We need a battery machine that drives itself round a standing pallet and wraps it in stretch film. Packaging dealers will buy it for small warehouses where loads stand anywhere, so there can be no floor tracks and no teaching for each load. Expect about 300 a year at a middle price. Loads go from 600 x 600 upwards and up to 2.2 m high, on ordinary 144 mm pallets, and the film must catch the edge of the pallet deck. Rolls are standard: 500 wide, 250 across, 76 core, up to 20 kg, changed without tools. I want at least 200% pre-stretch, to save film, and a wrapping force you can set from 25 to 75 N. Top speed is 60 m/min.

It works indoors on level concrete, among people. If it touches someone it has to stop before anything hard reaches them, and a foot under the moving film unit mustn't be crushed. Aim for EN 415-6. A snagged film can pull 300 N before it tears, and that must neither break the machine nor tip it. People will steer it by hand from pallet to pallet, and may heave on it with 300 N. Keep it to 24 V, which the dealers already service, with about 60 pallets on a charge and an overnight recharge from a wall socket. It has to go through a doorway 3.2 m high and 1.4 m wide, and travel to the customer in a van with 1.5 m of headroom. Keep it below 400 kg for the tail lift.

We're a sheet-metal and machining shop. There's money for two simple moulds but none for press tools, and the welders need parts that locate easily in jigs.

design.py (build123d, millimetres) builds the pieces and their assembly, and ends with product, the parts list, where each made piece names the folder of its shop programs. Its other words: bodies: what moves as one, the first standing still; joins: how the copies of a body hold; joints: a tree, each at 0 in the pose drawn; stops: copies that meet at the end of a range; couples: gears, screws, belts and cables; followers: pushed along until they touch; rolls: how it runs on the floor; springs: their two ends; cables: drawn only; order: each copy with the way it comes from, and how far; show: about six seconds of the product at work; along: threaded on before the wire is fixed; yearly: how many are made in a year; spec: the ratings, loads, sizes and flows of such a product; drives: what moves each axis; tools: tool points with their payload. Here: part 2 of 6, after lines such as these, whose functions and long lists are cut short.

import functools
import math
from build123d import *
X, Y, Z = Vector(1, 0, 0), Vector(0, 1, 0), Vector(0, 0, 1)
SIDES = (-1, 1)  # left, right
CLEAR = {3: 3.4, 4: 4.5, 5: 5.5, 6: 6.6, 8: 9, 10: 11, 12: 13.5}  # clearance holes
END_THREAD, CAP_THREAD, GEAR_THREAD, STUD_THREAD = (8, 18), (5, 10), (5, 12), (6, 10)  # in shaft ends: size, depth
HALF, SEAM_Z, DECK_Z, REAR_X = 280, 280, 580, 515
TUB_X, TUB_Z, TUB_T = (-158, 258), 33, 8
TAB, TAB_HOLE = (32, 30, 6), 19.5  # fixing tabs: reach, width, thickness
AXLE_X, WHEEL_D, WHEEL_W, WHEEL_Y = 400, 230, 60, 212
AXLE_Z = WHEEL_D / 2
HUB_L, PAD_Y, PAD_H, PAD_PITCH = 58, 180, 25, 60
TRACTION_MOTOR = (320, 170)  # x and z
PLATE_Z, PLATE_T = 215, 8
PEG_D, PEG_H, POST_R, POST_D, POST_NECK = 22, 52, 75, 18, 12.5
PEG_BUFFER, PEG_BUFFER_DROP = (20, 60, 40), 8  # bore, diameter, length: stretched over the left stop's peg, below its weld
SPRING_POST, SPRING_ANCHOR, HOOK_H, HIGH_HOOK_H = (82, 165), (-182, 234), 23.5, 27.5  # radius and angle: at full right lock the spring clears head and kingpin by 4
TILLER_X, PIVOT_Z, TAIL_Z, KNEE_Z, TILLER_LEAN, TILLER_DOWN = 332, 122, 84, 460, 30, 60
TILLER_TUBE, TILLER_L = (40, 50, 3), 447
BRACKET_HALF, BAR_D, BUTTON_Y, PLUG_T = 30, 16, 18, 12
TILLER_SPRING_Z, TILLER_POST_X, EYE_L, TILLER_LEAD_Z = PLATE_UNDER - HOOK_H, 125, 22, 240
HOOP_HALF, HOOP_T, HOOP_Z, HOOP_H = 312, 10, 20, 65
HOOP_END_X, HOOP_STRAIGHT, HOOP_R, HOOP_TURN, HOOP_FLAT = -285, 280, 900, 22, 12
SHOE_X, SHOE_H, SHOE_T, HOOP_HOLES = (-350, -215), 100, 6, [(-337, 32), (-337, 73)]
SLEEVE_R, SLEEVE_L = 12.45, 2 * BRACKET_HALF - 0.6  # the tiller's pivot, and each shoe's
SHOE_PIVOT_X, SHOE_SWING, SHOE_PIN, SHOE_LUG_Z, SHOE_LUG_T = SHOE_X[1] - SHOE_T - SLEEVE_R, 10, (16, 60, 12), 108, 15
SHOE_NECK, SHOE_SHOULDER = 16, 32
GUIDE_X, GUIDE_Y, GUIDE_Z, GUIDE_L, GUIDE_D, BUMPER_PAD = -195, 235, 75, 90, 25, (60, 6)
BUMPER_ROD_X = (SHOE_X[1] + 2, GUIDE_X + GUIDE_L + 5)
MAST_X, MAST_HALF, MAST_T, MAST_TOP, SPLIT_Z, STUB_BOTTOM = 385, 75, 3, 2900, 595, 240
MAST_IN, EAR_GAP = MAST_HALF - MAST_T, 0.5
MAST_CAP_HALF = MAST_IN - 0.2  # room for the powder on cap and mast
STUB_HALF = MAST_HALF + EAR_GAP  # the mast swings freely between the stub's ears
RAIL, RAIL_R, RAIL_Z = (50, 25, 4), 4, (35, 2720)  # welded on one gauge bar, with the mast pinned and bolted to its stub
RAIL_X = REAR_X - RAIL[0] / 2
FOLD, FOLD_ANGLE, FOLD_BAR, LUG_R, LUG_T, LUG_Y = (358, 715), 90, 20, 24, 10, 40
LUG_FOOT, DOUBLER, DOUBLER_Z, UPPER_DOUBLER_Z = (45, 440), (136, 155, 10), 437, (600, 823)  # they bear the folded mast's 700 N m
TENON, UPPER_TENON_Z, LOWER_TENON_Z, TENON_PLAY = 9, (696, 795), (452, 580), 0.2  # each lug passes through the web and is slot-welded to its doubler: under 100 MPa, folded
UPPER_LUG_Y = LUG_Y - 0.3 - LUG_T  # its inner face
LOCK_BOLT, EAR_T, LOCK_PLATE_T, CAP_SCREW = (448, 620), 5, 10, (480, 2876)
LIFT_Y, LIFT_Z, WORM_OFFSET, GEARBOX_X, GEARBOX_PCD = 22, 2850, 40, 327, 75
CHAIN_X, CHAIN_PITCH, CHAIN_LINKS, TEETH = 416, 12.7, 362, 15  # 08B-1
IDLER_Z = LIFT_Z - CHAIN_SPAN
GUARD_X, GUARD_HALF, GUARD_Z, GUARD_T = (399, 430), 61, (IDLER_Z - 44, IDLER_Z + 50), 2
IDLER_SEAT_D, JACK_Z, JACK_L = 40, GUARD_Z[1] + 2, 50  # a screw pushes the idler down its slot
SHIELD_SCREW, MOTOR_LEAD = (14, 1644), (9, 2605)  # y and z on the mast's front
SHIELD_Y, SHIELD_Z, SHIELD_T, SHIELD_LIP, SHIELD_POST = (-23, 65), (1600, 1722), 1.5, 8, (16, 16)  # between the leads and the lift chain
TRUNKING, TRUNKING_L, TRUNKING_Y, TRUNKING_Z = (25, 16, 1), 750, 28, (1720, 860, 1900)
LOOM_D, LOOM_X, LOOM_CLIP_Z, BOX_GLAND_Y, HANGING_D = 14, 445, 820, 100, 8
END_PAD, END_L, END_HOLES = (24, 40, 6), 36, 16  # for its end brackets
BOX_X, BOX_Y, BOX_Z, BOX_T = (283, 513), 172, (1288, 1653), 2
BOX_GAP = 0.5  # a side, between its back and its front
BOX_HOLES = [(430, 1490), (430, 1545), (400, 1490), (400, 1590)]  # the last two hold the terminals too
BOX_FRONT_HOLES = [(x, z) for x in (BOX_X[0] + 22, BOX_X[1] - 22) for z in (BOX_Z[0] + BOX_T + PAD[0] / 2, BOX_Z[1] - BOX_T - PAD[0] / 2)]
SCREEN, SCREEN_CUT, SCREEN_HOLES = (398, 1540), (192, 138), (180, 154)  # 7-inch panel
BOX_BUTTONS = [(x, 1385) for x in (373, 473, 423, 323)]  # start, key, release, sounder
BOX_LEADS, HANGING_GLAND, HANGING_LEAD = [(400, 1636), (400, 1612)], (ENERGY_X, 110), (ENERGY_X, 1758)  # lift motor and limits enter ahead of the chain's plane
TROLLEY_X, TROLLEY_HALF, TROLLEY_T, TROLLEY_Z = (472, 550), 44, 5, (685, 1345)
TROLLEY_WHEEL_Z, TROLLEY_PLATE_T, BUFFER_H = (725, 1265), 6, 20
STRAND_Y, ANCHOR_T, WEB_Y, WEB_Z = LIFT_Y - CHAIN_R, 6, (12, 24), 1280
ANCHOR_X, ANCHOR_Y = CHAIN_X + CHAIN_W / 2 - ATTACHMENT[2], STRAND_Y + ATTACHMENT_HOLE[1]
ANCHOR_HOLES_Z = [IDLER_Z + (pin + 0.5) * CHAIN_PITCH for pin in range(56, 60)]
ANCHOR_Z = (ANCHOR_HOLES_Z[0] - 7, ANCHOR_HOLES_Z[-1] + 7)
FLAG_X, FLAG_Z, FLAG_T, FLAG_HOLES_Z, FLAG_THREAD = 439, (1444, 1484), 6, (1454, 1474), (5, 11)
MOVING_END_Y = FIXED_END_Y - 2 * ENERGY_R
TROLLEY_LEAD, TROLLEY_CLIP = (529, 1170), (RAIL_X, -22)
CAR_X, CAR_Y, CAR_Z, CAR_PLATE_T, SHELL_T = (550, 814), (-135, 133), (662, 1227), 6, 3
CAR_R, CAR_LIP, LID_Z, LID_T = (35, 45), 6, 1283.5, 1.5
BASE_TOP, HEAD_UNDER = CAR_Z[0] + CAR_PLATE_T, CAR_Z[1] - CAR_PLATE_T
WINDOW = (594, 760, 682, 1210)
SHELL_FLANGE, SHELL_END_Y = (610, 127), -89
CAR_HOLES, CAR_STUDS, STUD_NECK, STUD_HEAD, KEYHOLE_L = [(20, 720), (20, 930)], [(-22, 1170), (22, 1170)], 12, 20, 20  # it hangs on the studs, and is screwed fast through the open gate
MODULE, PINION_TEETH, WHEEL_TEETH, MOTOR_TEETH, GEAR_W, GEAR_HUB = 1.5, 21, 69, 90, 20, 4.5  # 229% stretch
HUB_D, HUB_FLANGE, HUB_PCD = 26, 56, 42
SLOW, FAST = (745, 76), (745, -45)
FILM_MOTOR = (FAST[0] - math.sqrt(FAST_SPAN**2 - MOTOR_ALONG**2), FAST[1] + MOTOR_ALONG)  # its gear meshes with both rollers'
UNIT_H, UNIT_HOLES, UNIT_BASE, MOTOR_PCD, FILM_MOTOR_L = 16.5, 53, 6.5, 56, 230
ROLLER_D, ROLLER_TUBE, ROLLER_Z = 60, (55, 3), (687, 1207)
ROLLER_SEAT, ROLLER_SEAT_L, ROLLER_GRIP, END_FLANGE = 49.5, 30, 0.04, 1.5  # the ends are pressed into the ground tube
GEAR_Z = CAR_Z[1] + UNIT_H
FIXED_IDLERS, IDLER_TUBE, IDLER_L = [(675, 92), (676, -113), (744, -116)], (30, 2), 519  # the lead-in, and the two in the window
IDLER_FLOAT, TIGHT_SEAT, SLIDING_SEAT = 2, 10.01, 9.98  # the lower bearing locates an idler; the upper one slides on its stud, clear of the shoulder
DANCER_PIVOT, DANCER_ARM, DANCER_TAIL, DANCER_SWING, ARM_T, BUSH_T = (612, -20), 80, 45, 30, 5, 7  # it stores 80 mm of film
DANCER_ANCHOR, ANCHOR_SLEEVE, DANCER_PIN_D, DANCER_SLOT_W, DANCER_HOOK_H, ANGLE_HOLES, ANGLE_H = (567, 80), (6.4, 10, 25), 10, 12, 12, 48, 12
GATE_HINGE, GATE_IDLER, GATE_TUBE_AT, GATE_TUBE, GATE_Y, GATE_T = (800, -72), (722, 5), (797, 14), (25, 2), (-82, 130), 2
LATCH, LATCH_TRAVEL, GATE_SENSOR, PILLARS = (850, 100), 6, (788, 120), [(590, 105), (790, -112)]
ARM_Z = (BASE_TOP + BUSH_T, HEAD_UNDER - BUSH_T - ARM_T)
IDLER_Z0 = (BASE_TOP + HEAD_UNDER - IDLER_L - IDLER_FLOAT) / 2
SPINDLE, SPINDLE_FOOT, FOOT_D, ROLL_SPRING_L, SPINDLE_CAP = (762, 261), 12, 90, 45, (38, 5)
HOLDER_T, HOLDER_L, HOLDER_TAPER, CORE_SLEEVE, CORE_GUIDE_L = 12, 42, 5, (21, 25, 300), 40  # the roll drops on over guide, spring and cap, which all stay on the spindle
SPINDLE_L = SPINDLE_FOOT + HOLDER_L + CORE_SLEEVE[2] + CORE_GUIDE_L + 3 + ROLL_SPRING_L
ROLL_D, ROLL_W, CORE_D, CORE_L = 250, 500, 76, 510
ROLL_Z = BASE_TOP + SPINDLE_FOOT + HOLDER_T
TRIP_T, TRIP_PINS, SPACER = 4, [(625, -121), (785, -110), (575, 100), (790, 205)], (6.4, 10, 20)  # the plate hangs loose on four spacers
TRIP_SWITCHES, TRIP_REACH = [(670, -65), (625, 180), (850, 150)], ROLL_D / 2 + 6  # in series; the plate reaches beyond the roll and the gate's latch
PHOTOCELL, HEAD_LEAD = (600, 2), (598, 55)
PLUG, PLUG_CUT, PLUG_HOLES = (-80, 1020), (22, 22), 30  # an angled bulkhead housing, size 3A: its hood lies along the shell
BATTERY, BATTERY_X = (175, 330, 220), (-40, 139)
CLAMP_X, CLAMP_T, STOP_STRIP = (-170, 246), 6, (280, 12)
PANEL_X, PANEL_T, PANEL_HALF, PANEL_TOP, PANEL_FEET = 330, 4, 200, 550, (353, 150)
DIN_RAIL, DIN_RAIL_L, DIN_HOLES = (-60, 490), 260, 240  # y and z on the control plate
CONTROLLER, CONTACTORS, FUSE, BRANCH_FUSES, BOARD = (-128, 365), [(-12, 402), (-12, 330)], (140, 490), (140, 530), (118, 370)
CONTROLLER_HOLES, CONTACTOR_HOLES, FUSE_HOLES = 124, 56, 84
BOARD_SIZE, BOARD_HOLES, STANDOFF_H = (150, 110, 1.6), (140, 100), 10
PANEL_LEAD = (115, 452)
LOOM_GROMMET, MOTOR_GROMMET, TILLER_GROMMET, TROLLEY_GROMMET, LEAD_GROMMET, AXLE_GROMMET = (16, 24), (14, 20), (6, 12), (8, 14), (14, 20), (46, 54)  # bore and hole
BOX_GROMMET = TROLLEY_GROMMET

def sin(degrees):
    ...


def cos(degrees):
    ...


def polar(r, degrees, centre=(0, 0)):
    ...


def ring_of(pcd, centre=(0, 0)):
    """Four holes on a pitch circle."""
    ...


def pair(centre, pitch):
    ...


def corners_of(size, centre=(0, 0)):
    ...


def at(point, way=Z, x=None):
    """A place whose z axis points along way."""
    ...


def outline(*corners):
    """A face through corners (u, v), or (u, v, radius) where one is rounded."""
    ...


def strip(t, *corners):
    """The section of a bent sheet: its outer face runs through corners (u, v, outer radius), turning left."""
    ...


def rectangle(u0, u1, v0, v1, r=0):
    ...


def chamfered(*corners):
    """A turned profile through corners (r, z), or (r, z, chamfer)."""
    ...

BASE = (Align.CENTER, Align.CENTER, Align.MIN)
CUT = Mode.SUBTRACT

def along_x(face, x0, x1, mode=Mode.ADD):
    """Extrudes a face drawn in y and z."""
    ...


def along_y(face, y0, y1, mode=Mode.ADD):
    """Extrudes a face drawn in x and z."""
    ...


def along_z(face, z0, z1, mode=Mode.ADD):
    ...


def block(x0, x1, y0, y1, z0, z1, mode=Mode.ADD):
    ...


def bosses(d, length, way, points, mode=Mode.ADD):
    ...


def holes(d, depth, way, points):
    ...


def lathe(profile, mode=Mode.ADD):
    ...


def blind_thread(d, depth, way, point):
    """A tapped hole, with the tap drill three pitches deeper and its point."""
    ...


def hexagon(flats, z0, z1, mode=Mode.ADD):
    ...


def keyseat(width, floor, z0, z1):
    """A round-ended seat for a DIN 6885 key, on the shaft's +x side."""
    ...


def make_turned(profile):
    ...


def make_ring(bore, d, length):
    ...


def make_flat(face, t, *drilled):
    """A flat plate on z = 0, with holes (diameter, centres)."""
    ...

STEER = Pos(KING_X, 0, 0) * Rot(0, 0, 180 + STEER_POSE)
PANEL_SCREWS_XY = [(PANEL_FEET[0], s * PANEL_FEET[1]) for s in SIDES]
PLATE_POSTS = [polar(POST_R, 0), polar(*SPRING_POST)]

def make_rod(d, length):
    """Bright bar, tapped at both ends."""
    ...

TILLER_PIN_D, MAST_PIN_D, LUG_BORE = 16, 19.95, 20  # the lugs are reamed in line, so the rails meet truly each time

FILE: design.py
# Bumper. The hoop is a spring bow on two pivoted shoes. A push anywhere on it, from ahead or the side, turns a shoe one way or the other,
# and the shoe's crank drives a sprung rod onto a safety switch: 15 to 75 N trips it, within 55 mm of the hoop's travel
def make_hoop():
    lead = HOOP_R * math.tan(math.radians(HOOP_TURN / 2))
    shoulder = (HOOP_END_X - HOOP_STRAIGHT - lead, HOOP_HALF)
    x, y = polar(lead + HOOP_FLAT, 180 + HOOP_TURN, shoulder)
    r = y / cos(HOOP_TURN)
    chin = polar(r * math.tan(math.radians(45 - HOOP_TURN / 2)), 180 + HOOP_TURN, (x, y))
    right = [(HOOP_END_X, HOOP_HALF), (*shoulder, HOOP_R), (*chin, r)]
    with BuildPart() as hoop:
        along_z(strip(HOOP_T, *right, *[(c[0], -c[1], *c[2:]) for c in right[::-1]]), 0, HOOP_H)
        holes(6.1, 2 * HOOP_HALF, Y, [(x, -HOOP_HALF, z - HOOP_Z) for x, z in HOOP_HOLES])  # close on the screws, so that it doesn't droop
    return hoop.part


def make_right_shoe():
    with BuildPart() as shoe:
        along_z(strip(SHOE_T, (SHOE_X[1], GUIDE_Y - SHOE_SHOULDER - 6), (SHOE_X[1], HOOP_HALF + SHOE_T, 14), (SHOE_X[0], HOOP_HALF + SHOE_T)), HOOP_Z, HOOP_Z + SHOE_H)
        holes(CLEAR[6], SHOE_T, Y, [(x, HOOP_HALF, z) for x, z in HOOP_HOLES])
        block(SHOE_X[1] - SHOE_T, SHOE_X[1], GUIDE_Y - SHOE_NECK - 5, GUIDE_Y + SHOE_NECK + 5, SHOE_LUG_Z - 0.6, HOOP_Z + SHOE_H, CUT)  # for the lug's neck
    return shoe.part


def make_left_shoe():
    with BuildPart() as shoe:
        add(mirror(make_right_shoe(), Plane.XZ, mode=Mode.PRIVATE))
    return shoe.part


def make_hoop_clamp():
    return make_flat(rectangle(SHOE_X[0], HOOP_END_X - 5, HOOP_Z + 2, HOOP_Z + HOOP_H - 2, 4), SHOE_T, (6, HOOP_HOLES))  # M6


def make_shoe_lug():
    """On the pivot; its shoulders stop the shoe's crank."""
    root, nose = TUB_X[0] - SHOE_PIVOT_X, -SHOE_NECK
    shoulder = (SLEEVE_R + SHOE_T + SHOE_SHOULDER * sin(SHOE_SWING)) / cos(SHOE_SWING)
    half = [(root, SHOE_SHOULDER), (shoulder, SHOE_SHOULDER), (shoulder, SHOE_NECK), (nose, SHOE_NECK, 12)]
    return make_flat(outline(*half, *[(c[0], -c[1], *c[2:]) for c in half[::-1]]), SHOE_LUG_T, (SHOE_PIN[2], [(0, 0)]))  # M12


BUMPER_GUIDE = chamfered((8.1, 0, 0.5), (GUIDE_D / 2 - 0.08, 0, 1), (GUIDE_D / 2 - 0.08, GUIDE_L, 1), (8.1, GUIDE_L, 0.5))


def make_bumper_guide():
    return make_turned(BUMPER_GUIDE)


def make_bumper_rod():
    return make_ring(0, 16, BUMPER_ROD_X[1] - BUMPER_ROD_X[0])


def make_bumper_pad():
    """The rod's head: its rim centres the shoe."""
    return make_ring(16.2, *BUMPER_PAD)


# Mast: a channel that is open to the rear
LOOM_CLIP = (LOOM_X - LOOM_D / 2 - 10, LOOM_CLIP_Z)
BOX_OPENINGS = (CLEAR[6], BOX_HOLES), (BOX_GROMMET[1], BOX_LEADS)


def mast_section(half):
    return strip(MAST_T, (REAR_X, half), (MAST_X, half, 6.5), (MAST_X, -half, 6.5), (REAR_X, -half))


def idler_slot():
    return rectangle(LIFT_Y - 6.5, LIFT_Y + 6.5, IDLER_Z - 20, IDLER_Z + 14, 6.5)


def tenon(low, top):
    return [(MAST_X, low), (MAST_X + TENON, low), (MAST_X + TENON, top), (MAST_X, top)]


def tenon_slots(y, low, top):
    """For a pair of lugs whose inner faces lie at y, against the slots' inner edges."""
    return [rectangle(s * y, s * (y + LUG_T + 2 * TENON_PLAY), low - TENON_PLAY, top + TENON_PLAY) for s in SIDES]


def make_mast_stub():
    with BuildPart() as stub:
        along_z(mast_section(STUB_HALF), STUB_BOTTOM, SPLIT_Z)
        for slot in tenon_slots(LUG_Y, *LOWER_TENON_Z):
            along_x(slot, MAST_X, MAST_X + MAST_T, CUT)
    return stub.part


def make_mast():
    with BuildPart() as mast:
        along_z(mast_section(MAST_HALF), SPLIT_Z, MAST_TOP - MAST_T)
        holes(30, MAST_T, X, [(MAST_X, LIFT_Y, LIFT_Z)])
        holes(CLEAR[6], MAST_T, X, [(MAST_X, *p) for p in ring_of(GEARBOX_PCD, (LIFT_Y, LIFT_Z))])
        holes(CLEAR[6], MAST_T, X, [(MAST_X, *SHIELD_SCREW)])
        holes(MOTOR_GROMMET[1], MAST_T, X, [(MAST_X, *MOTOR_LEAD)])
        along_x(idler_slot(), MAST_X, MAST_X + MAST_T, CUT)  # the idler slides here to tension the chain
        for slot in tenon_slots(UPPER_LUG_Y, *UPPER_TENON_Z):
            along_x(slot, MAST_X, MAST_X + MAST_T, CUT)
        holes(CLEAR[10], 2 * MAST_HALF, Y, [(LOCK_BOLT[0], -MAST_HALF, LOCK_BOLT[1])])
        holes(CLEAR[6], 2 * MAST_HALF, Y, [(CAP_SCREW[0], -MAST_HALF, CAP_SCREW[1])])
        for d, centres in (*BOX_OPENINGS, (CLEAR[6], [LOOM_CLIP]), (MOTOR_GROMMET[1], [HANGING_LEAD])):
            holes(d, MAST_T, Y, [(x, MAST_IN, z) for x, z in centres])
    return mast.part


def make_doubler():
    w, h, t = DOUBLER
    return make_flat(rectangle(-w / 2, w / 2, DOUBLER_Z, DOUBLER_Z + h, 3) - tenon_slots(LUG_Y, *LOWER_TENON_Z), t)


def make_upper_doubler():
    """It carries the chain's idler too."""
    w, h, t = DOUBLER
    return make_flat(rectangle(-w / 2, w / 2, *UPPER_DOUBLER_Z, 3) - [idler_slot(), *tenon_slots(UPPER_LUG_Y, *UPPER_TENON_Z)], t)


def make_lifting_bar():
    return make_ring(0, BAR_D, 2 * MAST_IN)


def make_mast_cap():
    with BuildPart() as cap:
        low = CAP_SCREW[1] - 14
        along_x(strip(MAST_T, (MAST_CAP_HALF, low), (MAST_CAP_HALF, MAST_TOP, 6.5), (-MAST_CAP_HALF, MAST_TOP, 6.5), (-MAST_CAP_HALF, low)), MAST_X + 7, REAR_X)
        holes(CLEAR[6], 2 * MAST_IN, Y, [(CAP_SCREW[0], -MAST_IN, CAP_SCREW[1])])
    return cap.part


def make_channel(length):
    w, h, wall = RAIL
    with BuildPart() as rail:
        along_z(strip(wall, (-w / 2, h), (-w / 2, 0, RAIL_R + wall), (w / 2, 0, RAIL_R + wall), (w / 2, h)), 0, length)
    return rail.part


def make_upper_rail():
    return make_channel(RAIL_Z[1] - SPLIT_Z)


def make_lower_rail():
    return make_channel(SPLIT_Z - RAIL_Z[0])


def make_rail_tie():
    x, y = RAIL[0] / 2 - RAIL[2] - 0.1, MAST_IN - RAIL[2]
    return make_flat(rectangle(-x, x, -y, y, RAIL_R), TROLLEY_PLATE_T, (6, [(0, 0)]))  # M6


def make_upper_lug():
    x, z = FOLD
    return make_flat(outline((MAST_X, z - LUG_R), *tenon(*UPPER_TENON_Z), (MAST_X, z + 85), (x - LUG_R, z + 66, 8), (x - LUG_R, z - LUG_R, LUG_R)), LUG_T, (LUG_BORE, [FOLD]))


def make_lower_lug():
    x, z = FOLD
    width, foot = LUG_FOOT
    face = outline((MAST_X - width, foot), (MAST_X, foot), *tenon(*LOWER_TENON_Z), (MAST_X, SPLIT_Z), (x + LUG_R, SPLIT_Z + 5), (x + LUG_R, z + LUG_R, LUG_R), (x - 16, z + LUG_R, 12), (x - 54, z - 18, 6), (x - 54, z - 50, 6), (MAST_X - width, SPLIT_Z + 10, 20))
    return make_flat(face, LUG_T, (LUG_BORE, [FOLD]))


def make_fold_stop():
    with BuildPart() as bar:
        Box(FOLD_BAR, FOLD_BAR, 2 * LUG_Y)
    return bar.part


def make_ear():
    x, z = LOCK_BOLT
    return make_flat(outline((x - 24, 530), (x + 50, 530), (x + 50, SPLIT_Z + 5, 10), (x + 14, z + 20, 15), (x - 24, z + 20, 18)), EAR_T, (CLEAR[10], [LOCK_BOLT]))


def make_lock_plate():
    return make_flat(rectangle(-15, 15, -20, 20, 3), LOCK_PLATE_T, (10, [(0, 0)]))  # M10


IDLER_SPACER_L = CHAIN_X - 6 - MAST_X - MAST_T - DOUBLER[2]
IDLER_SPACER = chamfered((6.5, 0, 0.3), (IDLER_SEAT_D / 2, 0, 0.5), (IDLER_SEAT_D / 2, IDLER_SPACER_L - 1, 0.5), (9, IDLER_SPACER_L - 1), (9, IDLER_SPACER_L), (6.5, IDLER_SPACER_L, 0.3))


def make_idler_spacer():
    """Its broad foot spans the slot, and the jack screw bears on its rim."""
    return make_turned(IDLER_SPACER)


def make_guard_spacer():
    return make_ring(13, 18, GUARD_X[1] - GUARD_T - CHAIN_X - 6)


def make_chain_guard():
    """It boxes the idler in and moves with it. The drive sprocket stands above reach."""
    (front, back), (low, top) = GUARD_X, GUARD_Z
    with BuildPart() as guard:
        along_y(strip(GUARD_T, (front, low), (back, low, 4), (back, top, 4), (front, top)), -GUARD_HALF, GUARD_HALF)
        for s in SIDES:
            block(front, back, LIFT_Y + s * 20.5, LIFT_Y + s * 40.5, top - 6, top, CUT)  # for a strand
        block(front, front + 12, LIFT_Y - 4, LIFT_Y + 4, top - GUARD_T, top, CUT)  # for the jack screw
        holes(13, GUARD_T, -X, [(back, LIFT_Y, IDLER_Z)])
    return guard.part


def make_cable_shield():
    """The leads cross the web behind it; its lips lead a swaying chain over its face."""
    (low, top), face = SHIELD_Z, MAST_X + MAST_T + SHIELD_POST[1] + SHIELD_T
    with BuildPart() as shield:
        along_y(strip(SHIELD_T, (face - SHIELD_LIP, low - SHIELD_LIP), (face, low, 3.5), (face, top, 3.5), (face - SHIELD_LIP, top + SHIELD_LIP)), *SHIELD_Y)
        block(MAST_X, face, TRUNKING_Y - TRUNKING[0] / 2 - 0.5, TRUNKING_Y + TRUNKING[0] / 2 + 0.5, TRUNKING_Z[0] - 2, top + 2 * SHIELD_LIP, CUT)  # the trunking keeps it upright
    return shield.part


def make_shield_post():
    return make_ring(6, *SHIELD_POST)  # M6


def make_box_back():
    with BuildPart() as back:
        y, ends = BOX_Y - BOX_T, (BOX_X[0] + BOX_T + BOX_GAP, BOX_X[1] - BOX_T - BOX_GAP)
        along_x(strip(BOX_T, (y, BOX_Z[1]), (MAST_HALF, BOX_Z[1], 4), (MAST_HALF, BOX_Z[0], 4), (y, BOX_Z[0])), *ends)
        for z in BOX_Z:  # the flanges' corners clear the front's bends
            for x, s in zip(ends, (1, -1)):
                along_z(outline((x, y), (x + 2.5 * s, y), (x, y - 2.5)), z - BOX_T, z + BOX_T, CUT)
        for d, centres in BOX_OPENINGS:
            holes(d, BOX_T, Y, [(x, MAST_HALF, z) for x, z in centres])
        holes(25.4, BOX_T, Z, [(LOOM_X, BOX_GLAND_Y, BOX_Z[0])])
        holes(16.4, BOX_T, -Z, [(*HANGING_GLAND, BOX_Z[1])])
    return back.part


def make_box_front():
    """It comes off with its screen and buttons, so the box is wired open."""
    with BuildPart() as front:
        along_z(strip(BOX_T, (BOX_X[1], MAST_HALF), (BOX_X[1], BOX_Y, 4), (BOX_X[0], BOX_Y, 4), (BOX_X[0], MAST_HALF)), *BOX_Z)
        (x, z), (w, h) = SCREEN, SCREEN_CUT
        along_y(rectangle(x - w / 2, x + w / 2, z - h / 2, z + h / 2, 1), BOX_Y - BOX_T, BOX_Y, CUT)
        holes(CLEAR[4], BOX_T, -Y, [(x, BOX_Y, z) for x, z in corners_of(SCREEN_HOLES, SCREEN)])
        holes(CLEAR[6], BOX_T, -Y, [(x, BOX_Y, z) for x, z in BOX_FRONT_HOLES])
        holes(22.3, BOX_T, -Y, [(x, BOX_Y, z) for x, z in BOX_BUTTONS])
    return front.part


# Trolley: one weldment on four wheels
def make_trolley():
    with BuildPart() as trolley:
        along_z(strip(TROLLEY_T, (TROLLEY_X[0], -TROLLEY_HALF), (TROLLEY_X[1], -TROLLEY_HALF, 10.5), (TROLLEY_X[1], TROLLEY_HALF, 10.5), (TROLLEY_X[0], TROLLEY_HALF)), TROLLEY_Z[0] + TROLLEY_PLATE_T, TROLLEY_Z[1] - TROLLEY_PLATE_T)
        holes(12.2, 2 * TROLLEY_HALF, Y, [(RAIL_X, -TROLLEY_HALF, z) for z in TROLLEY_WHEEL_Z])
        holes(CLEAR[8], TROLLEY_T, -X, [(TROLLEY_X[1], y, z) for y, z in CAR_HOLES])
        holes(STUD_NECK + 0.2, TROLLEY_T, -X, [(TROLLEY_X[1], y, z) for y, z in CAR_STUDS])
        holes(TROLLEY_GROMMET[1], TROLLEY_T, Y, [(TROLLEY_LEAD[0], -TROLLEY_HALF, TROLLEY_LEAD[1])])
    return trolley.part


def make_trolley_foot():
    return make_flat(rectangle(*TROLLEY_X, -TROLLEY_HALF, TROLLEY_HALF, 10.5), TROLLEY_PLATE_T)


def make_trolley_head():
    return make_flat(rectangle(*TROLLEY_X, -TROLLEY_HALF, TROLLEY_HALF, 10.5), TROLLEY_PLATE_T, (6, [TROLLEY_CLIP]))  # M6


def make_chain_web():
    """It stands on edge between the chain and the trolley: under 60 MPa at the lift's peak pull."""
    (front, back), top, under = (TROLLEY_X[0], TROLLEY_X[1] - TROLLEY_T), TROLLEY_Z[1], TROLLEY_Z[1] - TROLLEY_PLATE_T
    face = outline((ANCHOR_X, ANCHOR_Z[0]), (FLAG_X + 2, under, 10), (FLAG_X + 8, WEB_Z, 8), (back, WEB_Z), (back, under), (front, under), (front, top), (FLAG_X, FLAG_Z[0] - 2), (FLAG_X, FLAG_Z[1]), (ANCHOR_X, FLAG_Z[1]))
    with BuildPart() as web:
        along_z(face, 0, WEB_Y[1] - WEB_Y[0])
        for z in FLAG_HOLES_Z:
            blind_thread(*FLAG_THREAD, -X, (FLAG_X, z, (WEB_Y[1] - WEB_Y[0]) / 2))
    return web.part


def make_chain_anchor():
    """For two 08B-1 M2 attachment plates."""
    return make_flat(rectangle(STRAND_Y + 7, WEB_Y[1], *ANCHOR_Z, 1), ANCHOR_T, (4, [(ANCHOR_Y, z) for z in ANCHOR_HOLES_Z]))  # M4


def make_limit_flag():
    """The limit switches see it, and its end carries the energy chain."""
    return make_flat(rectangle(MOVING_END_Y + END_PAD[2], WEB_Y[1], *FLAG_Z, 1), FLAG_T, (CLEAR[5], [(sum(WEB_Y) / 2, z) for z in FLAG_HOLES_Z]))


CARRIAGE_STUD = chamfered((0, -TROLLEY_T), (STUD_NECK / 2, -TROLLEY_T, 0.5), (STUD_NECK / 2, SHELL_T + 0.5), (STUD_HEAD / 2, SHELL_T + 0.5, 0.5), (STUD_HEAD / 2, SHELL_T + 5, 1.5), (0, SHELL_T + 5))


def make_carriage_stud():
    return make_turned(CARRIAGE_STUD)


STUD_SHOULDER = 10  # 1.7 of play on each side takes up the mast's folding tolerance
TROLLEY_STUD = chamfered((0, -TROLLEY_T), (6, -TROLLEY_T, 0.5), (6, 0), (8, 0), (8, STUD_SHOULDER, 0.3), (6.005, STUD_SHOULDER), (6.005, STUD_SHOULDER + 9, 0.5), (0, STUD_SHOULDER + 9))  # 6001 seat
TROLLEY_WHEEL = chamfered((13.97, -1.5, 0.5), (20.5, -1.5, 1), (20.5, 12.3, RAIL_R), (12, 12.3), (12, 8), (13.97, 8))  # its chamfer clears the rail's bends, its face guides the trolley sideways, and the rail keeps it on its bearing


def make_trolley_stud():
    return make_turned(TROLLEY_STUD)


def make_trolley_wheel():
    return make_turned(TROLLEY_WHEEL)


# Film carriage
SHELL_TABS = [at((x, y, HEAD_UNDER - TAB[2]), Z, way) for x, y, way in ((CAR_X[0] + SHELL_T, 105, X), (CAR_X[0] + SHELL_T, -65, X), (711, CAR_Y[0] + SHELL_T, Y))]
SHELL_TAB_HOLES = [tuple((p * Pos(TAB_HOLE, 0, 0)).position)[:2] for p in SHELL_TABS]
UNIT_SCREWS_XY = pair(SLOW, UNIT_HOLES) + pair(FAST, UNIT_HOLES)
ANGLE_SCREWS_XY = [(DANCER_PIVOT[0], DANCER_PIVOT[1] + s * ANGLE_HOLES / 2) for s in SIDES]
DANCER, DANCER_PIN = polar(DANCER_ARM, 270 - DANCER_SWING / 2, DANCER_PIVOT), polar(DANCER_TAIL, 180 - DANCER_SWING / 2, DANCER_PIVOT)
HEAD_CORNERS = [(CAR_X[0], CAR_Y[0] - CAR_LIP, CAR_R[0] + CAR_LIP), (CAR_X[1] + CAR_LIP, CAR_Y[0] - CAR_LIP, CAR_R[1] + CAR_LIP), (CAR_X[1] + CAR_LIP, CAR_Y[1], 16), (CAR_X[0], CAR_Y[1], 16)]
GATE_OPEN = 2 * math.degrees(math.atan2(GATE_HINGE[1] - SHELL_END_Y, CAR_X[1] - GATE_HINGE[0]))  # its skin meets the shell's edge


def latch_ear(x):
    """Corners of an ear that stands out from an edge at x."""
    return [(x, LATCH[1] - 14, 4), (LATCH[0] + 14, LATCH[1] - 14, 12), (LATCH[0] + 14, LATCH[1] + 14, 12), (x, LATCH[1] + 14, 2)]


def make_carriage_shell():
    with BuildPart() as shell:
        along_z(strip(SHELL_T, SHELL_FLANGE, (CAR_X[0], SHELL_FLANGE[1], 6.5), (CAR_X[0], CAR_Y[0], CAR_R[0]), (CAR_X[1], CAR_Y[0], CAR_R[1]), (CAR_X[1], SHELL_END_Y)), BASE_TOP, HEAD_UNDER)
        along_y(rectangle(*WINDOW, 4), CAR_Y[0], CAR_Y[0] + SHELL_T, CUT)  # the film leaves here
        holes(CLEAR[8], SHELL_T, X, [(CAR_X[0], y, z) for y, z in CAR_HOLES])
        r = STUD_NECK / 2 + 0.2
        for y, z in CAR_STUDS:  # keyholes
            along_x(rectangle(y - r, y + r, z - KEYHOLE_L - r, z + r, r), CAR_X[0], CAR_X[0] + SHELL_T, CUT)
            holes(STUD_HEAD + 1, SHELL_T, X, [(CAR_X[0], y, z - KEYHOLE_L)])
        (y, z), (w, h) = PLUG, PLUG_CUT
        along_x(rectangle(y - w / 2, y + w / 2, z - h / 2, z + h / 2, 2), CAR_X[0], CAR_X[0] + SHELL_T, CUT)  # for the socket, size 3A
        holes(3, SHELL_T, X, [(CAR_X[0], *p) for p in pair(PLUG, PLUG_HOLES)])  # M3
    return shell.part


def carriage_plan(*rear):
    """The shell's outline, and from it the corners round the spindle."""
    return outline((CAR_X[0], CAR_Y[0], CAR_R[0]), (CAR_X[1], CAR_Y[0], CAR_R[1]), *rear, (CAR_X[0], CAR_Y[1] + 6, 20))


def make_carriage_base():
    (x, y), (u, v) = SPINDLE, TRIP_SWITCHES[2]
    face = carriage_plan((CAR_X[1], v - 18, 6), (u + 18, v - 18, 14), (u + 18, v + 18, 14), (CAR_X[1], v + 50, 20), (CAR_X[1], y + 58, 55), (x - 45, y + 58, 55))
    return make_flat(face, CAR_PLATE_T, (6, UNIT_SCREWS_XY), (14, [DANCER_PIVOT, GATE_HINGE]), (CLEAR[6], FIXED_IDLERS), (CLEAR[8], [SPINDLE]), (SPACER[1] + 0.6, TRIP_PINS), (12, TRIP_SWITCHES))  # M6, M12 x 1


def make_trip_plate():
    """A foot under any part of it lifts or tilts it, with 40 N at most, onto a safety switch: it trips within 4 mm, and can rise 6 more."""
    x, y = SPINDLE
    face = carriage_plan((x + TRIP_REACH, LATCH[1], 100), (x + TRIP_REACH, y + TRIP_REACH, ROLL_D / 2), (x - 85, y + TRIP_REACH, ROLL_D / 2))
    return make_flat(face, TRIP_T, (CLEAR[6], TRIP_PINS))


def make_carriage_head():
    with BuildPart() as plate:
        along_z(outline(*HEAD_CORNERS[:2], *latch_ear(CAR_X[1] + CAR_LIP), *HEAD_CORNERS[2:]), 0, CAR_PLATE_T)
        half = DANCER_SWING / 2 - math.degrees((DANCER_SLOT_W - DANCER_PIN_D - 0.2) / 2 / DANCER_TAIL)
        with BuildSketch():  # the ends of this slot stop the dancer, and its sides clear the pin
            SlotArc(Edge.make_circle(DANCER_TAIL, Plane((*DANCER_PIVOT, 0)), 180 - half, 180 + half), DANCER_SLOT_W)
        extrude(amount=CAR_PLATE_T, mode=CUT)
        for d, centres in ((24, [SLOW, FAST]), (40.3, [FILM_MOTOR]), (CLEAR[5], ring_of(MOTOR_PCD, FILM_MOTOR)), (CLEAR[6], SHELL_TAB_HOLES + FIXED_IDLERS), (14, [DANCER_PIVOT, GATE_HINGE]), (LEAD_GROMMET[1], [HEAD_LEAD])):
            holes(d, CAR_PLATE_T, Z, centres)
        for d, centres in ((6, [*UNIT_SCREWS_XY, DANCER_ANCHOR]), (5, PILLARS), (4, ANGLE_SCREWS_XY), (12, [GATE_SENSOR, LATCH])):  # M6, M5, M4, M12 x 1 and x 1.5
            holes(d, CAR_PLATE_T, Z, centres)
    return plate.part


# Threading gate. Shut, it covers both rollers' nips; unlatched, its sensor stops the motors
GATE_EDGE = SLOW[0] + UNIT_HOLES / 2 + 5  # it shuts against a bearing screw's head


def make_gate_end(*ear):
    (x, y), (low, high) = GATE_IDLER, GATE_Y
    face = outline((GATE_HINGE[0] - 12, low - 2, 10), (CAR_X[1], low - 2, 2), *ear, (CAR_X[1], high, 4), (GATE_EDGE, high, 1), (GATE_EDGE, y + 30, 10), (x - 11, y + 9, 9), (x - 11, y - 11, 9), (GATE_EDGE + 5, y - 13, 10))
    return make_flat(face, ARM_T, (10.2, [GATE_HINGE]), (CLEAR[6], [GATE_IDLER]), *[(6.2, [LATCH])] * bool(ear))


def make_gate_plate():
    return make_gate_end(*latch_ear(CAR_X[1]))


def make_lower_gate_plate():
    return make_gate_end()


def make_gate_skin():
    with BuildPart() as skin:
        along_z(strip(GATE_T, (CAR_X[1], GATE_Y[0]), (CAR_X[1], GATE_Y[1], 4), (GATE_EDGE + 1, GATE_Y[1])), ARM_Z[0] + ARM_T, ARM_Z[1])
    return skin.part


def make_gate_tube():
    """It keeps the gate from twisting under the film's pull."""
    return make_ring(GATE_TUBE[0] - 2 * GATE_TUBE[1], GATE_TUBE[0], ARM_Z[1] - ARM_Z[0] - ARM_T)


def make_gate_shaft():
    return make_ring(0, 10, CAR_Z[1] - CAR_Z[0])


def make_cover_band():
    with BuildPart() as band:
        along_z(strip(LID_T, (CAR_X[0], -30.1), *HEAD_CORNERS, (CAR_X[0], -29.9)), CAR_Z[1], LID_Z - LID_T)
    return band.part


def make_cover_lid():
    x, y = PHOTOCELL
    return make_flat(outline(*HEAD_CORNERS), LID_T, (CLEAR[5], PILLARS), (CLEAR[4], [(x + s * 17, y) for s in SIDES]), (8, [PHOTOCELL]))


KEY_SEAT = (5, 4.5, 20)  # DIN 6885 5 x 5 x 20 on a 15 shaft: width, floor, length
TOP_END_L = GEAR_Z + GEAR_HUB + GEAR_W - 0.5 - ROLLER_Z[1]
END_R = (ROLLER_SEAT + ROLLER_GRIP) / 2

END_PLUG = [(0, -ROLLER_SEAT_L), (END_R, -ROLLER_SEAT_L, 1), (END_R, 0), (ROLLER_TUBE[0] / 2, 0), (ROLLER_TUBE[0] / 2, END_FLANGE, 0.3), (10, END_FLANGE)]
TOP_END = chamfered(*END_PLUG, (10, CAR_Z[1] + 1 - ROLLER_Z[1], 0.3), (7.49, CAR_Z[1] + 1 - ROLLER_Z[1]), (7.49, TOP_END_L, 0.5), (0, TOP_END_L))
FOOT_END = chamfered(*END_PLUG, (10, ROLLER_Z[0] - BASE_TOP - UNIT_H, 0.3), (7.49, ROLLER_Z[0] - BASE_TOP - UNIT_H), (7.49, 17, 0.5), (0, 17))
ROLLER_L = ROLLER_Z[1] - ROLLER_Z[0]
TOP_KEY_Z = GEAR_Z + 2 - ROLLER_Z[1]


def make_roller_top_end():
    with BuildPart() as end:
        lathe(TOP_END)
        keyseat(KEY_SEAT[0], KEY_SEAT[1], TOP_KEY_Z, TOP_KEY_Z + KEY_SEAT[2])
        blind_thread(*GEAR_THREAD, -Z, (0, 0, TOP_END_L))
    return end.part


def make_roller_foot_end():
    return make_turned(FOOT_END)


def make_roller_tube():
    with BuildPart() as tube:
        add(make_ring(ROLLER_TUBE[0] - 2 * ROLLER_TUBE[1], ROLLER_TUBE[0], ROLLER_L))
        holes(ROLLER_SEAT, ROLLER_SEAT_L + 2, Z, [(0, 0, 0), (0, 0, ROLLER_L - ROLLER_SEAT_L - 2)])
    return tube.part


def make_roller_sleeve():
    """Vulcanised onto its tube, which the mould centres."""
    return make_ring(ROLLER_TUBE[0], ROLLER_D, ROLLER_L)


BACKLASH, GEAR_BORE, GEAR_KEYWAY = 0.2, 15, (5, 9.8)
GEAR_TOP = GEAR_HUB + GEAR_W
PINION_R, WHEEL_R, MOTOR_GEAR_R = [MODULE * (teeth + 2) / 2 for teeth in (PINION_TEETH, WHEEL_TEETH, MOTOR_TEETH)]
WHEEL_BORE, MOTOR_HUB_R = HUB_D + 0.1, 16
MOTOR_GEAR_BLANK = chamfered((GEAR_BORE / 2, 0, 0.3), (MOTOR_HUB_R, 0), (MOTOR_HUB_R, GEAR_HUB), (MOTOR_GEAR_R, GEAR_HUB), (MOTOR_GEAR_R, GEAR_TOP), (GEAR_BORE / 2, GEAR_TOP, 0.3))
PINION_BLANK = chamfered((GEAR_BORE / 2, 0, 0.3), (11, 0), (11, GEAR_HUB), (PINION_R, GEAR_HUB), (PINION_R, GEAR_TOP), (GEAR_BORE / 2, GEAR_TOP, 0.3))
WHEEL_BLANK = chamfered((WHEEL_BORE / 2, GEAR_HUB, 0.3), (WHEEL_R, GEAR_HUB), (WHEEL_R, GEAR_TOP), (WHEEL_BORE / 2, GEAR_TOP, 0.3))
HUB_BLANK = chamfered((GEAR_BORE / 2, 0, 0.3), (HUB_FLANGE / 2, 0, 0.3), (HUB_FLANGE / 2, GEAR_HUB, 0.3), (HUB_D / 2, GEAR_HUB), (HUB_D / 2, GEAR_TOP, 0.5), (GEAR_BORE / 2, GEAR_TOP, 0.3))


def chamfered_bore(d, z0, z1):
    lathe([(0, z0), (d / 2 + 0.3, z0), (d / 2, z0 + 0.3), (d / 2, z1 - 0.3), (d / 2 + 0.3, z1), (0, z1)], CUT)


def gear_keyway():
    block(0, GEAR_KEYWAY[1], -GEAR_KEYWAY[0] / 2, GEAR_KEYWAY[0] / 2, 0, GEAR_TOP, CUT)


def gear_face(teeth):
    """Involute teeth at 20 degrees; one points along +x."""
    pitch = MODULE * teeth / 2
    base, root, tip = pitch * cos(20), pitch - 1.25 * MODULE, pitch + MODULE

    def half(r):
        a = math.acos(min(base / r, 1))
        return math.degrees((math.pi * MODULE / 2 - BACKLASH) / 2 / pitch + math.tan(math.radians(20)) - math.radians(20) - math.tan(a) + a)

    low = max(base, root + 0.01)
    radii = [low + (tip - low) * k / 4 for k in range(5)]
    edges = []
    for k in range(teeth):
        a = 360 * k / teeth
        rising, falling = ([Vector(*polar(r, a + s * half(r))) for r in radii] for s in SIDES)
        if base > root:
            edges += [Edge.make_line(polar(root, a - half(low)), rising[0]), Edge.make_line(falling[0], polar(root, a + half(low)))]
        foot = root if base > root else low
        edges += [Edge.make_spline(rising), Edge.make_line(rising[-1], falling[-1]), Edge.make_spline(falling[::-1])]
        edges.append(Edge.make_line(polar(foot, a + half(low)), polar(foot, a + 360 / teeth - half(low))))
    return Face(Wire(edges))


def make_keyed_gear(teeth, hub_r):
    with BuildPart() as gear:
        along_z(gear_face(teeth), GEAR_HUB, GEAR_TOP)
        Cylinder(hub_r, GEAR_HUB, align=BASE)
        chamfered_bore(GEAR_BORE, 0, GEAR_TOP)
        gear_keyway()
    return gear.part


def make_pinion():
    return make_keyed_gear(PINION_TEETH, 11)


def make_motor_gear():
    return make_keyed_gear(MOTOR_TEETH, MOTOR_HUB_R)


def in_mesh(centre, teeth):
    """How far a roller's gear stands turned, to mesh with the motor's."""
    line = math.degrees(math.atan2(centre[1] - FILM_MOTOR[1], centre[0] - FILM_MOTOR[0]))
    return (line + 180 - (180 - MOTOR_TEETH * line) / teeth) % (360 / teeth)


def make_gear_wheel():
    with BuildPart() as wheel:
        along_z(gear_face(WHEEL_TEETH), GEAR_HUB, GEAR_TOP)
        chamfered_bore(WHEEL_BORE, GEAR_HUB, GEAR_TOP)
        holes(4.1, GEAR_TOP, Z, ring_of(HUB_PCD))
    return wheel.part


def make_gear_hub():
    """It takes the key's load off the acetal."""
    with BuildPart() as hub:
        lathe(HUB_BLANK)
        gear_keyway()
        holes(4, GEAR_HUB, Z, ring_of(HUB_PCD))  # M4
    return hub.part


def make_gear_washer():
    return make_ring(CLEAR[5], 22, 3)


def make_idler_tube():
    return make_ring(IDLER_TUBE[0] - 2 * IDLER_TUBE[1], IDLER_TUBE[0], IDLER_L)


IDLER_PLUG = chamfered((10.995, -2, 0.5), (15, -2, 0.5), (15, 0), (12.9, 0), (12.9, 14, 1), (9.5, 14), (9.5, 4), (10.995, 4))  # 6900 seat; bonded in the tube's raw bore
DANCER_GAP = IDLER_Z0 - 2 - BASE_TOP - BUSH_T - ARM_T
IDLER_GAP = IDLER_Z0 - 2 - BASE_TOP


def make_idler_plug():
    return make_turned(IDLER_PLUG)


def stud_profile(gap, seat=TIGHT_SEAT):
    return chamfered((0, 0), (6.75, 0, 0.5), (6.75, gap, 0.3), (seat / 2, gap), (seat / 2, gap + 15, 0.5), (0, gap + 15))


def make_roller_stud(gap, seat=TIGHT_SEAT):
    with BuildPart() as stud:
        lathe(stud_profile(gap, seat))
        blind_thread(*STUD_THREAD, Z, (0, 0, 0))
    return stud.part


def make_dancer_stud():
    return make_roller_stud(DANCER_GAP)


def make_idler_stud():
    return make_roller_stud(IDLER_GAP)


def make_dancer_top_stud():
    return make_roller_stud(DANCER_GAP, SLIDING_SEAT)


def make_idler_top_stud():
    return make_roller_stud(IDLER_GAP, SLIDING_SEAT)


def make_dancer_arm():
    """On its pivot, in the middle of its swing."""
    tail, tip = -DANCER_TAIL - 11, -DANCER_ARM - 11
    face = outline((11, 11, 10), (tail, 11, 10), (tail, -11, 10), (-11, -11, 8), (-11, tip, 10), (11, tip, 10))
    return make_flat(face, ARM_T, (10.2, [(0, 0)]), (CLEAR[6], [(0, -DANCER_ARM)]), (DANCER_PIN_D + 0.1, [(-DANCER_TAIL, 0)]))


def make_dancer_shaft():
    return make_ring(0, 10, CAR_Z[1] + ANGLE_H - CAR_Z[0])


PIN_R, PIN_HOOK = DANCER_PIN_D / 2, BUSH_T + ARM_T + CAR_PLATE_T + DANCER_HOOK_H
PIN_GROOVE = (7.5, PIN_HOOK - 1.75, PIN_HOOK + 1.75)  # for the spring's hook
DANCER_PIN_PROFILE = chamfered((0, 0), (PIN_R, 0, 0.5), (PIN_R, PIN_GROOVE[1]), (PIN_GROOVE[0] / 2, PIN_GROOVE[1]), (PIN_GROOVE[0] / 2, PIN_GROOVE[2]), (PIN_R, PIN_GROOVE[2]), (PIN_R, PIN_GROOVE[2] + 4, 0.5), (0, PIN_GROOVE[2] + 4))


def make_dancer_pin():
    return make_turned(DANCER_PIN_PROFILE)


DANCER_BUSH = chamfered((5.1, -CAR_PLATE_T), (7.03, -CAR_PLATE_T, 0.5), (7.03, 0), (10, 0), (10, BUSH_T - 0.4, 0.5), (5.1, BUSH_T - 0.4, 0.5))  # the arm keeps it in its hole
HOLDER_CONE = [(CORE_D / 2 - (z - HOLDER_T) * sin(HOLDER_TAPER) / cos(HOLDER_TAPER), z) for z in (5, HOLDER_L)]  # for a 76 mm film core
CORE_HOLDER = chamfered((10.1, 0, 0.5), (50, 0, 1), (50, HOLDER_CONE[0][1], 1), HOLDER_CONE[0], (*HOLDER_CONE[1], 4), (10.1, HOLDER_L, 0.5))
CORE_GUIDE = chamfered((10.1, 0, 0.5), (CORE_D / 2 - 0.5, 0, 2), (CORE_D / 2 - 0.5, CORE_GUIDE_L, 12), (10.1, CORE_GUIDE_L, 0.5))


def make_dancer_bush():
    return make_turned(DANCER_BUSH)


def make_core_holder():
    """A full roll wedges its core on the cone, which then holds 5 N m against the brake's 2.7; the empty core twists off."""
    return make_turned(CORE_HOLDER)


def make_core_guide():
    return make_turned(CORE_GUIDE)


def make_core_sleeve():
    """It carries the spring's force from the guide down to the holder."""
    return make_ring(*CORE_SLEEVE)


def make_spindle_cap():
    return make_ring(CLEAR[8], *SPINDLE_CAP)


SPINDLE_FOOT_PROFILE = chamfered((10.05, 0, 0.5), (FOOT_D / 2, 0, 0.5), (FOOT_D / 2, SPINDLE_FOOT, 0.5), (32, SPINDLE_FOOT), (32, SPINDLE_FOOT - 1), (10.05, SPINDLE_FOOT - 1))


def make_spindle_foot():
    return make_turned(SPINDLE_FOOT_PROFILE)


def make_spindle():
    """Its length sets the spring."""
    return make_rod(20, SPINDLE_L)


# Electrics
PANEL_M4 = pair(DIN_RAIL, DIN_HOLES) + pair(CONTROLLER, CONTROLLER_HOLES) + [p for c in CONTACTORS for p in pair(c, CONTACTOR_HOLES)] + pair(FUSE, FUSE_HOLES) + pair(BRANCH_FUSES, FUSE_HOLES)


def make_control_plate():
    with BuildPart() as plate:
        along_y(strip(PANEL_T, (PANEL_X, PANEL_TOP), (PANEL_X, SEAM_Z, 9), (PANEL_X + 36, SEAM_Z)), -PANEL_HALF, PANEL_HALF)
        holes(CLEAR[6], PANEL_T, Z, [(*p, SEAM_Z) for p in PANEL_SCREWS_XY])
        holes(4, PANEL_T, X, [(PANEL_X, *p) for p in PANEL_M4])  # M4
        holes(3, PANEL_T, X, [(PANEL_X, *p) for p in corners_of(BOARD_HOLES, BOARD)])  # M3
        holes(LOOM_GROMMET[1], PANEL_T, X, [(PANEL_X, *PANEL_LEAD)])
    return plate.part


def make_battery_clamp():
    return make_flat(rectangle(CLAMP_X[0] - 14, CLAMP_X[1] + 14, -20, 20, 5), CLAMP_T, (CLEAR[8], [(x, 0) for x in CLAMP_X]), (6, [(x, 0) for x in BATTERY_X]))  # M6


def make_drive_board():
    w, h, t = BOARD_SIZE
    return make_flat(rectangle(-w / 2, w / 2, -h / 2, h / 2), t, (3.2, corners_of(BOARD_HOLES)))


# Coil springs: outside diameter, wire, active coils, free length
STEERING_SPRING = (44, 5, 28, 182)  # 33 N m straight ahead, or 65 N at the drawn-out feeler; 13 N m at the left stop
STEERING_TENSION = 150  # N, wound into its coils: it holds the steering on its stop round a corner
TILLER_SPRING = (25, 3.5, 31, 148)  # 366 N on a 59 arm: 21 N m against the lowered tiller's 14.6
BUMPER_SPRING = (32, 2.5, 5, 72)  # 64 N centres a shoe with 1.9 N m
ROLL_SPRING = BUMPER_SPRING  # 82 N on the core holder
DANCER_SPRING = (21, 3, 13, 69)  # 20 to 90 N in the film, over the dancer's swing
SPRING_Z = PLATE_Z + HIGH_HOOK_H


def between(a, ra, b, rb):
    """The ends of a spring that is hooked on two pins."""
    a, b = Vector(a), Vector(b)
    way = (b - a).normalized()
    return a + way * ra, b - way * rb


STEERING_SPRING_ENDS = between((*SPRING_ANCHOR, SPRING_Z), POST_D / 2, (STEER * Pos(*PLATE_POSTS[1], SPRING_Z)).position, POST_D / 2)
TILLER_SPRING_ENDS = between((STEER * Pos(TILLER_POST_X, 0, TILLER_SPRING_Z)).position, POST_D / 2, (STEER * Pos(TILLER_X - TILLER_TUBE[0] / 2, 0, TILLER_SPRING_Z)).position, EYE_L + TILLER_SPRING[1] / 2)
DANCER_SPRING_ENDS = between((*DANCER_ANCHOR, CAR_Z[1] + DANCER_HOOK_H), ANCHOR_SLEEVE[1] / 2 + 1.4, (*DANCER_PIN, CAR_Z[1] + DANCER_HOOK_H), PIN_R + 1)
BUMPER_SPRING_ENDS = [(Vector(TUB_X[0], s * GUIDE_Y, GUIDE_Z), Vector(SHOE_X[1] + BUMPER_PAD[1], s * GUIDE_Y, GUIDE_Z)) for s in SIDES]
CORE_SLEEVE_Z = ROLL_Z - HOLDER_T + HOLDER_L
ROLL_WASHER_Z = CORE_SLEEVE_Z + CORE_SLEEVE[2] + CORE_GUIDE_L
SPINDLE_TOP = BASE_TOP + SPINDLE_L
ROLL_SPRING_ENDS = (Vector(*SPINDLE, SPINDLE_TOP), Vector(*SPINDLE, SPINDLE_TOP - ROLL_SPRING_L))


def make_spring(spring, ends):
    return make_ring(spring[0] - 2 * spring[1], spring[0], (ends[1] - ends[0]).length)


def make_steering_spring():
    return make_spring(STEERING_SPRING, STEERING_SPRING_ENDS)


def make_tiller_spring():
    return make_spring(TILLER_SPRING, TILLER_SPRING_ENDS)


def make_bumper_spring():
    return make_spring(BUMPER_SPRING, BUMPER_SPRING_ENDS[0])


def make_dancer_spring():
    return make_spring(DANCER_SPRING, DANCER_SPRING_ENDS)


def make_roll_spring():
    return make_spring(ROLL_SPRING, ROLL_SPRING_ENDS)


# Standard parts
@functools.cache
def make_cap_screw(d, length):
    """ISO 4762."""
    head, key = {3: (5.5, 2.5), 4: (7, 3), 5: (8.5, 4), 6: (10, 5), 8: (13, 6), 10: (16, 8)}[d]
    with BuildPart() as screw:
        lathe(chamfered((0, -length), (d / 2, -length, 0.5), (d / 2, 0), (head / 2, 0), (head / 2, d, d / 12), (0, d)))
        hexagon(key, d / 2, d, CUT)
    return screw.part


@functools.cache
def make_button_screw(d, length):
    """ISO 7380."""
    head, high, key = {4: (7.6, 2.2, 2.5), 5: (9.5, 2.75, 3), 6: (10.5, 3.3, 4), 8: (14, 4.4, 5)}[d]
    with BuildPart() as screw:
        lathe([(0, -length), (d / 2 - 0.5, -length), (d / 2, 0.5 - length), (d / 2, 0), (head / 2, 0), (head / 2, 0.3 * high, 0.3 * high), (0.62 * key, high), (0, high)])
        hexagon(key, 0.4 * high, high, CUT)
    return screw.part


@functools.cache
def make_bolt(d, length):
    """ISO 4017."""
    flats, high = {6: (10, 4), 8: (13, 5.3), 10: (16, 6.4), 12: (18, 7.5)}[d]
    with BuildPart() as bolt:
        hexagon(flats, 0, high)
        lathe(chamfered((0, -length), (d / 2, -length, 0.6), (d / 2, 0), (0, 0)))
    return bolt.part


def make_shoulder_screw():
    """ISO 7379, 16 x 60, on the underside of its head."""
    d, length, size = SHOE_PIN
    with BuildPart() as screw:
        lathe(chamfered((0, -10), (12, -10, 1), (12, 0), (d / 2, 0), (d / 2, length, 0.5), (4.8, length), (4.8, length + 4), (size / 2, length + 4), (size / 2, length + 18, 1), (0, length + 18)))
        hexagon(8, -10, -3.4, CUT)
    return screw.part


def make_nut(d, flats, high):
    with BuildPart() as nut:
        hexagon(flats, 0, high)
        holes(d, high, Z, [(0, 0)])
    return nut.part


@functools.cache
def make_lock_nut(d):
    """ISO 7040."""
    flats, body, high = {4: (7, 3.2, 5), 5: (8, 4.7, 6.2), 6: (10, 5.2, 7), 12: (18, 10.8, 14.4)}[d]
    with BuildPart() as nut:
        hexagon(flats, 0, body)
        lathe([(0, body), (0.47 * flats, body), (0.4 * flats, high), (0, high)])
        holes(d, high, Z, [(0, 0)])
    return nut.part


def make_pillar(d, flats, length, stud):
    with BuildPart() as pillar:
        hexagon(flats, 0, length)
        bosses(d, stud, -Z, [(0, 0, 0)])
        holes(d, min(length - 2, 12), -Z, [(0, 0, length)])
    return pillar.part


def make_key(width, floor, z0, length):
    """DIN 6885 A, where it lies in its shaft."""
    with BuildPart() as key:
        along_x(rectangle(-width / 2, width / 2, z0, z0 + length, width / 2), floor, floor + width)
    return key.part


def make_buffer():
    with BuildPart() as buffer:
        lathe([(0, -18), (3, -18), (3, 0), (12.5, 0), (12.5, BUFFER_H, 3), (0, BUFFER_H)])
    return buffer.part


def make_peg_buffer():
    """The spring throws the steering against it at each corner."""
    return make_ring(*PEG_BUFFER)


def make_cone():
    with BuildPart() as cone:
        lathe([(15, 0), (23, 0), (23, 3), (20.6, 3), (18.6, 14), (19.6, 14), (19.6, 16), (15, 16)])
        with PolarLocations(23.1, 16):
            with Locations(Pos(0, 0, 9.2) * Rot(0, -12, 0)):
                Cone(3.8, 3.45, 10.8)  # rollers
    return cone.part


def make_cup():
    return make_turned([(28.25, 3.25), (31, 3.25), (31, 17.25), (24.7, 17.25)])


# Bought units
def make_transaxle():
    """On the axle's middle."""
    motor = (TRACTION_MOTOR[0] - AXLE_X, TRACTION_MOTOR[1] - AXLE_Z)
    with BuildPart() as case:
        bosses(44, 2 * (WHEEL_Y - 4), Y, [(0, 4 - WHEEL_Y, 0)])
        bosses(116, 75, Y, [(0, 50, 0)])  # differential
        bosses(108, 60, Y, [(motor[0], 50, motor[1])])  # first stage
        bosses(100, 56, Y, [(motor[0] / 2, 52, motor[1] / 2)])
        for s in SIDES:
            block(-40, 40, s * PAD_Y - 18, s * PAD_Y + 18, 0, PAD_H)
            holes(CLEAR[8], PAD_H, Z, [(k * PAD_PITCH / 2, s * PAD_Y, 0) for k in SIDES])
            holes(25.1, 111, Y * -s, [(0, s * WHEEL_Y, 0)])
    return case.part


def make_traction_motor():
    return make_turned(chamfered((0, 0), (52, 0), (52, 14), (50, 14), (50, 140), (52, 140), (52, 165, 4), (0, 165)))


def make_traction_brake():
    with BuildPart() as brake:
        lathe(chamfered((0, 165), (39, 165), (39, 204, 3), (0, 204)))
        block(-6, 6, -85, -36, 186, 192)  # release lever
    return brake.part


WHEEL_KEY = (6, 6.5, 10, 40)  # DIN 6885 6 x 6 x 40: width, floor, start, length
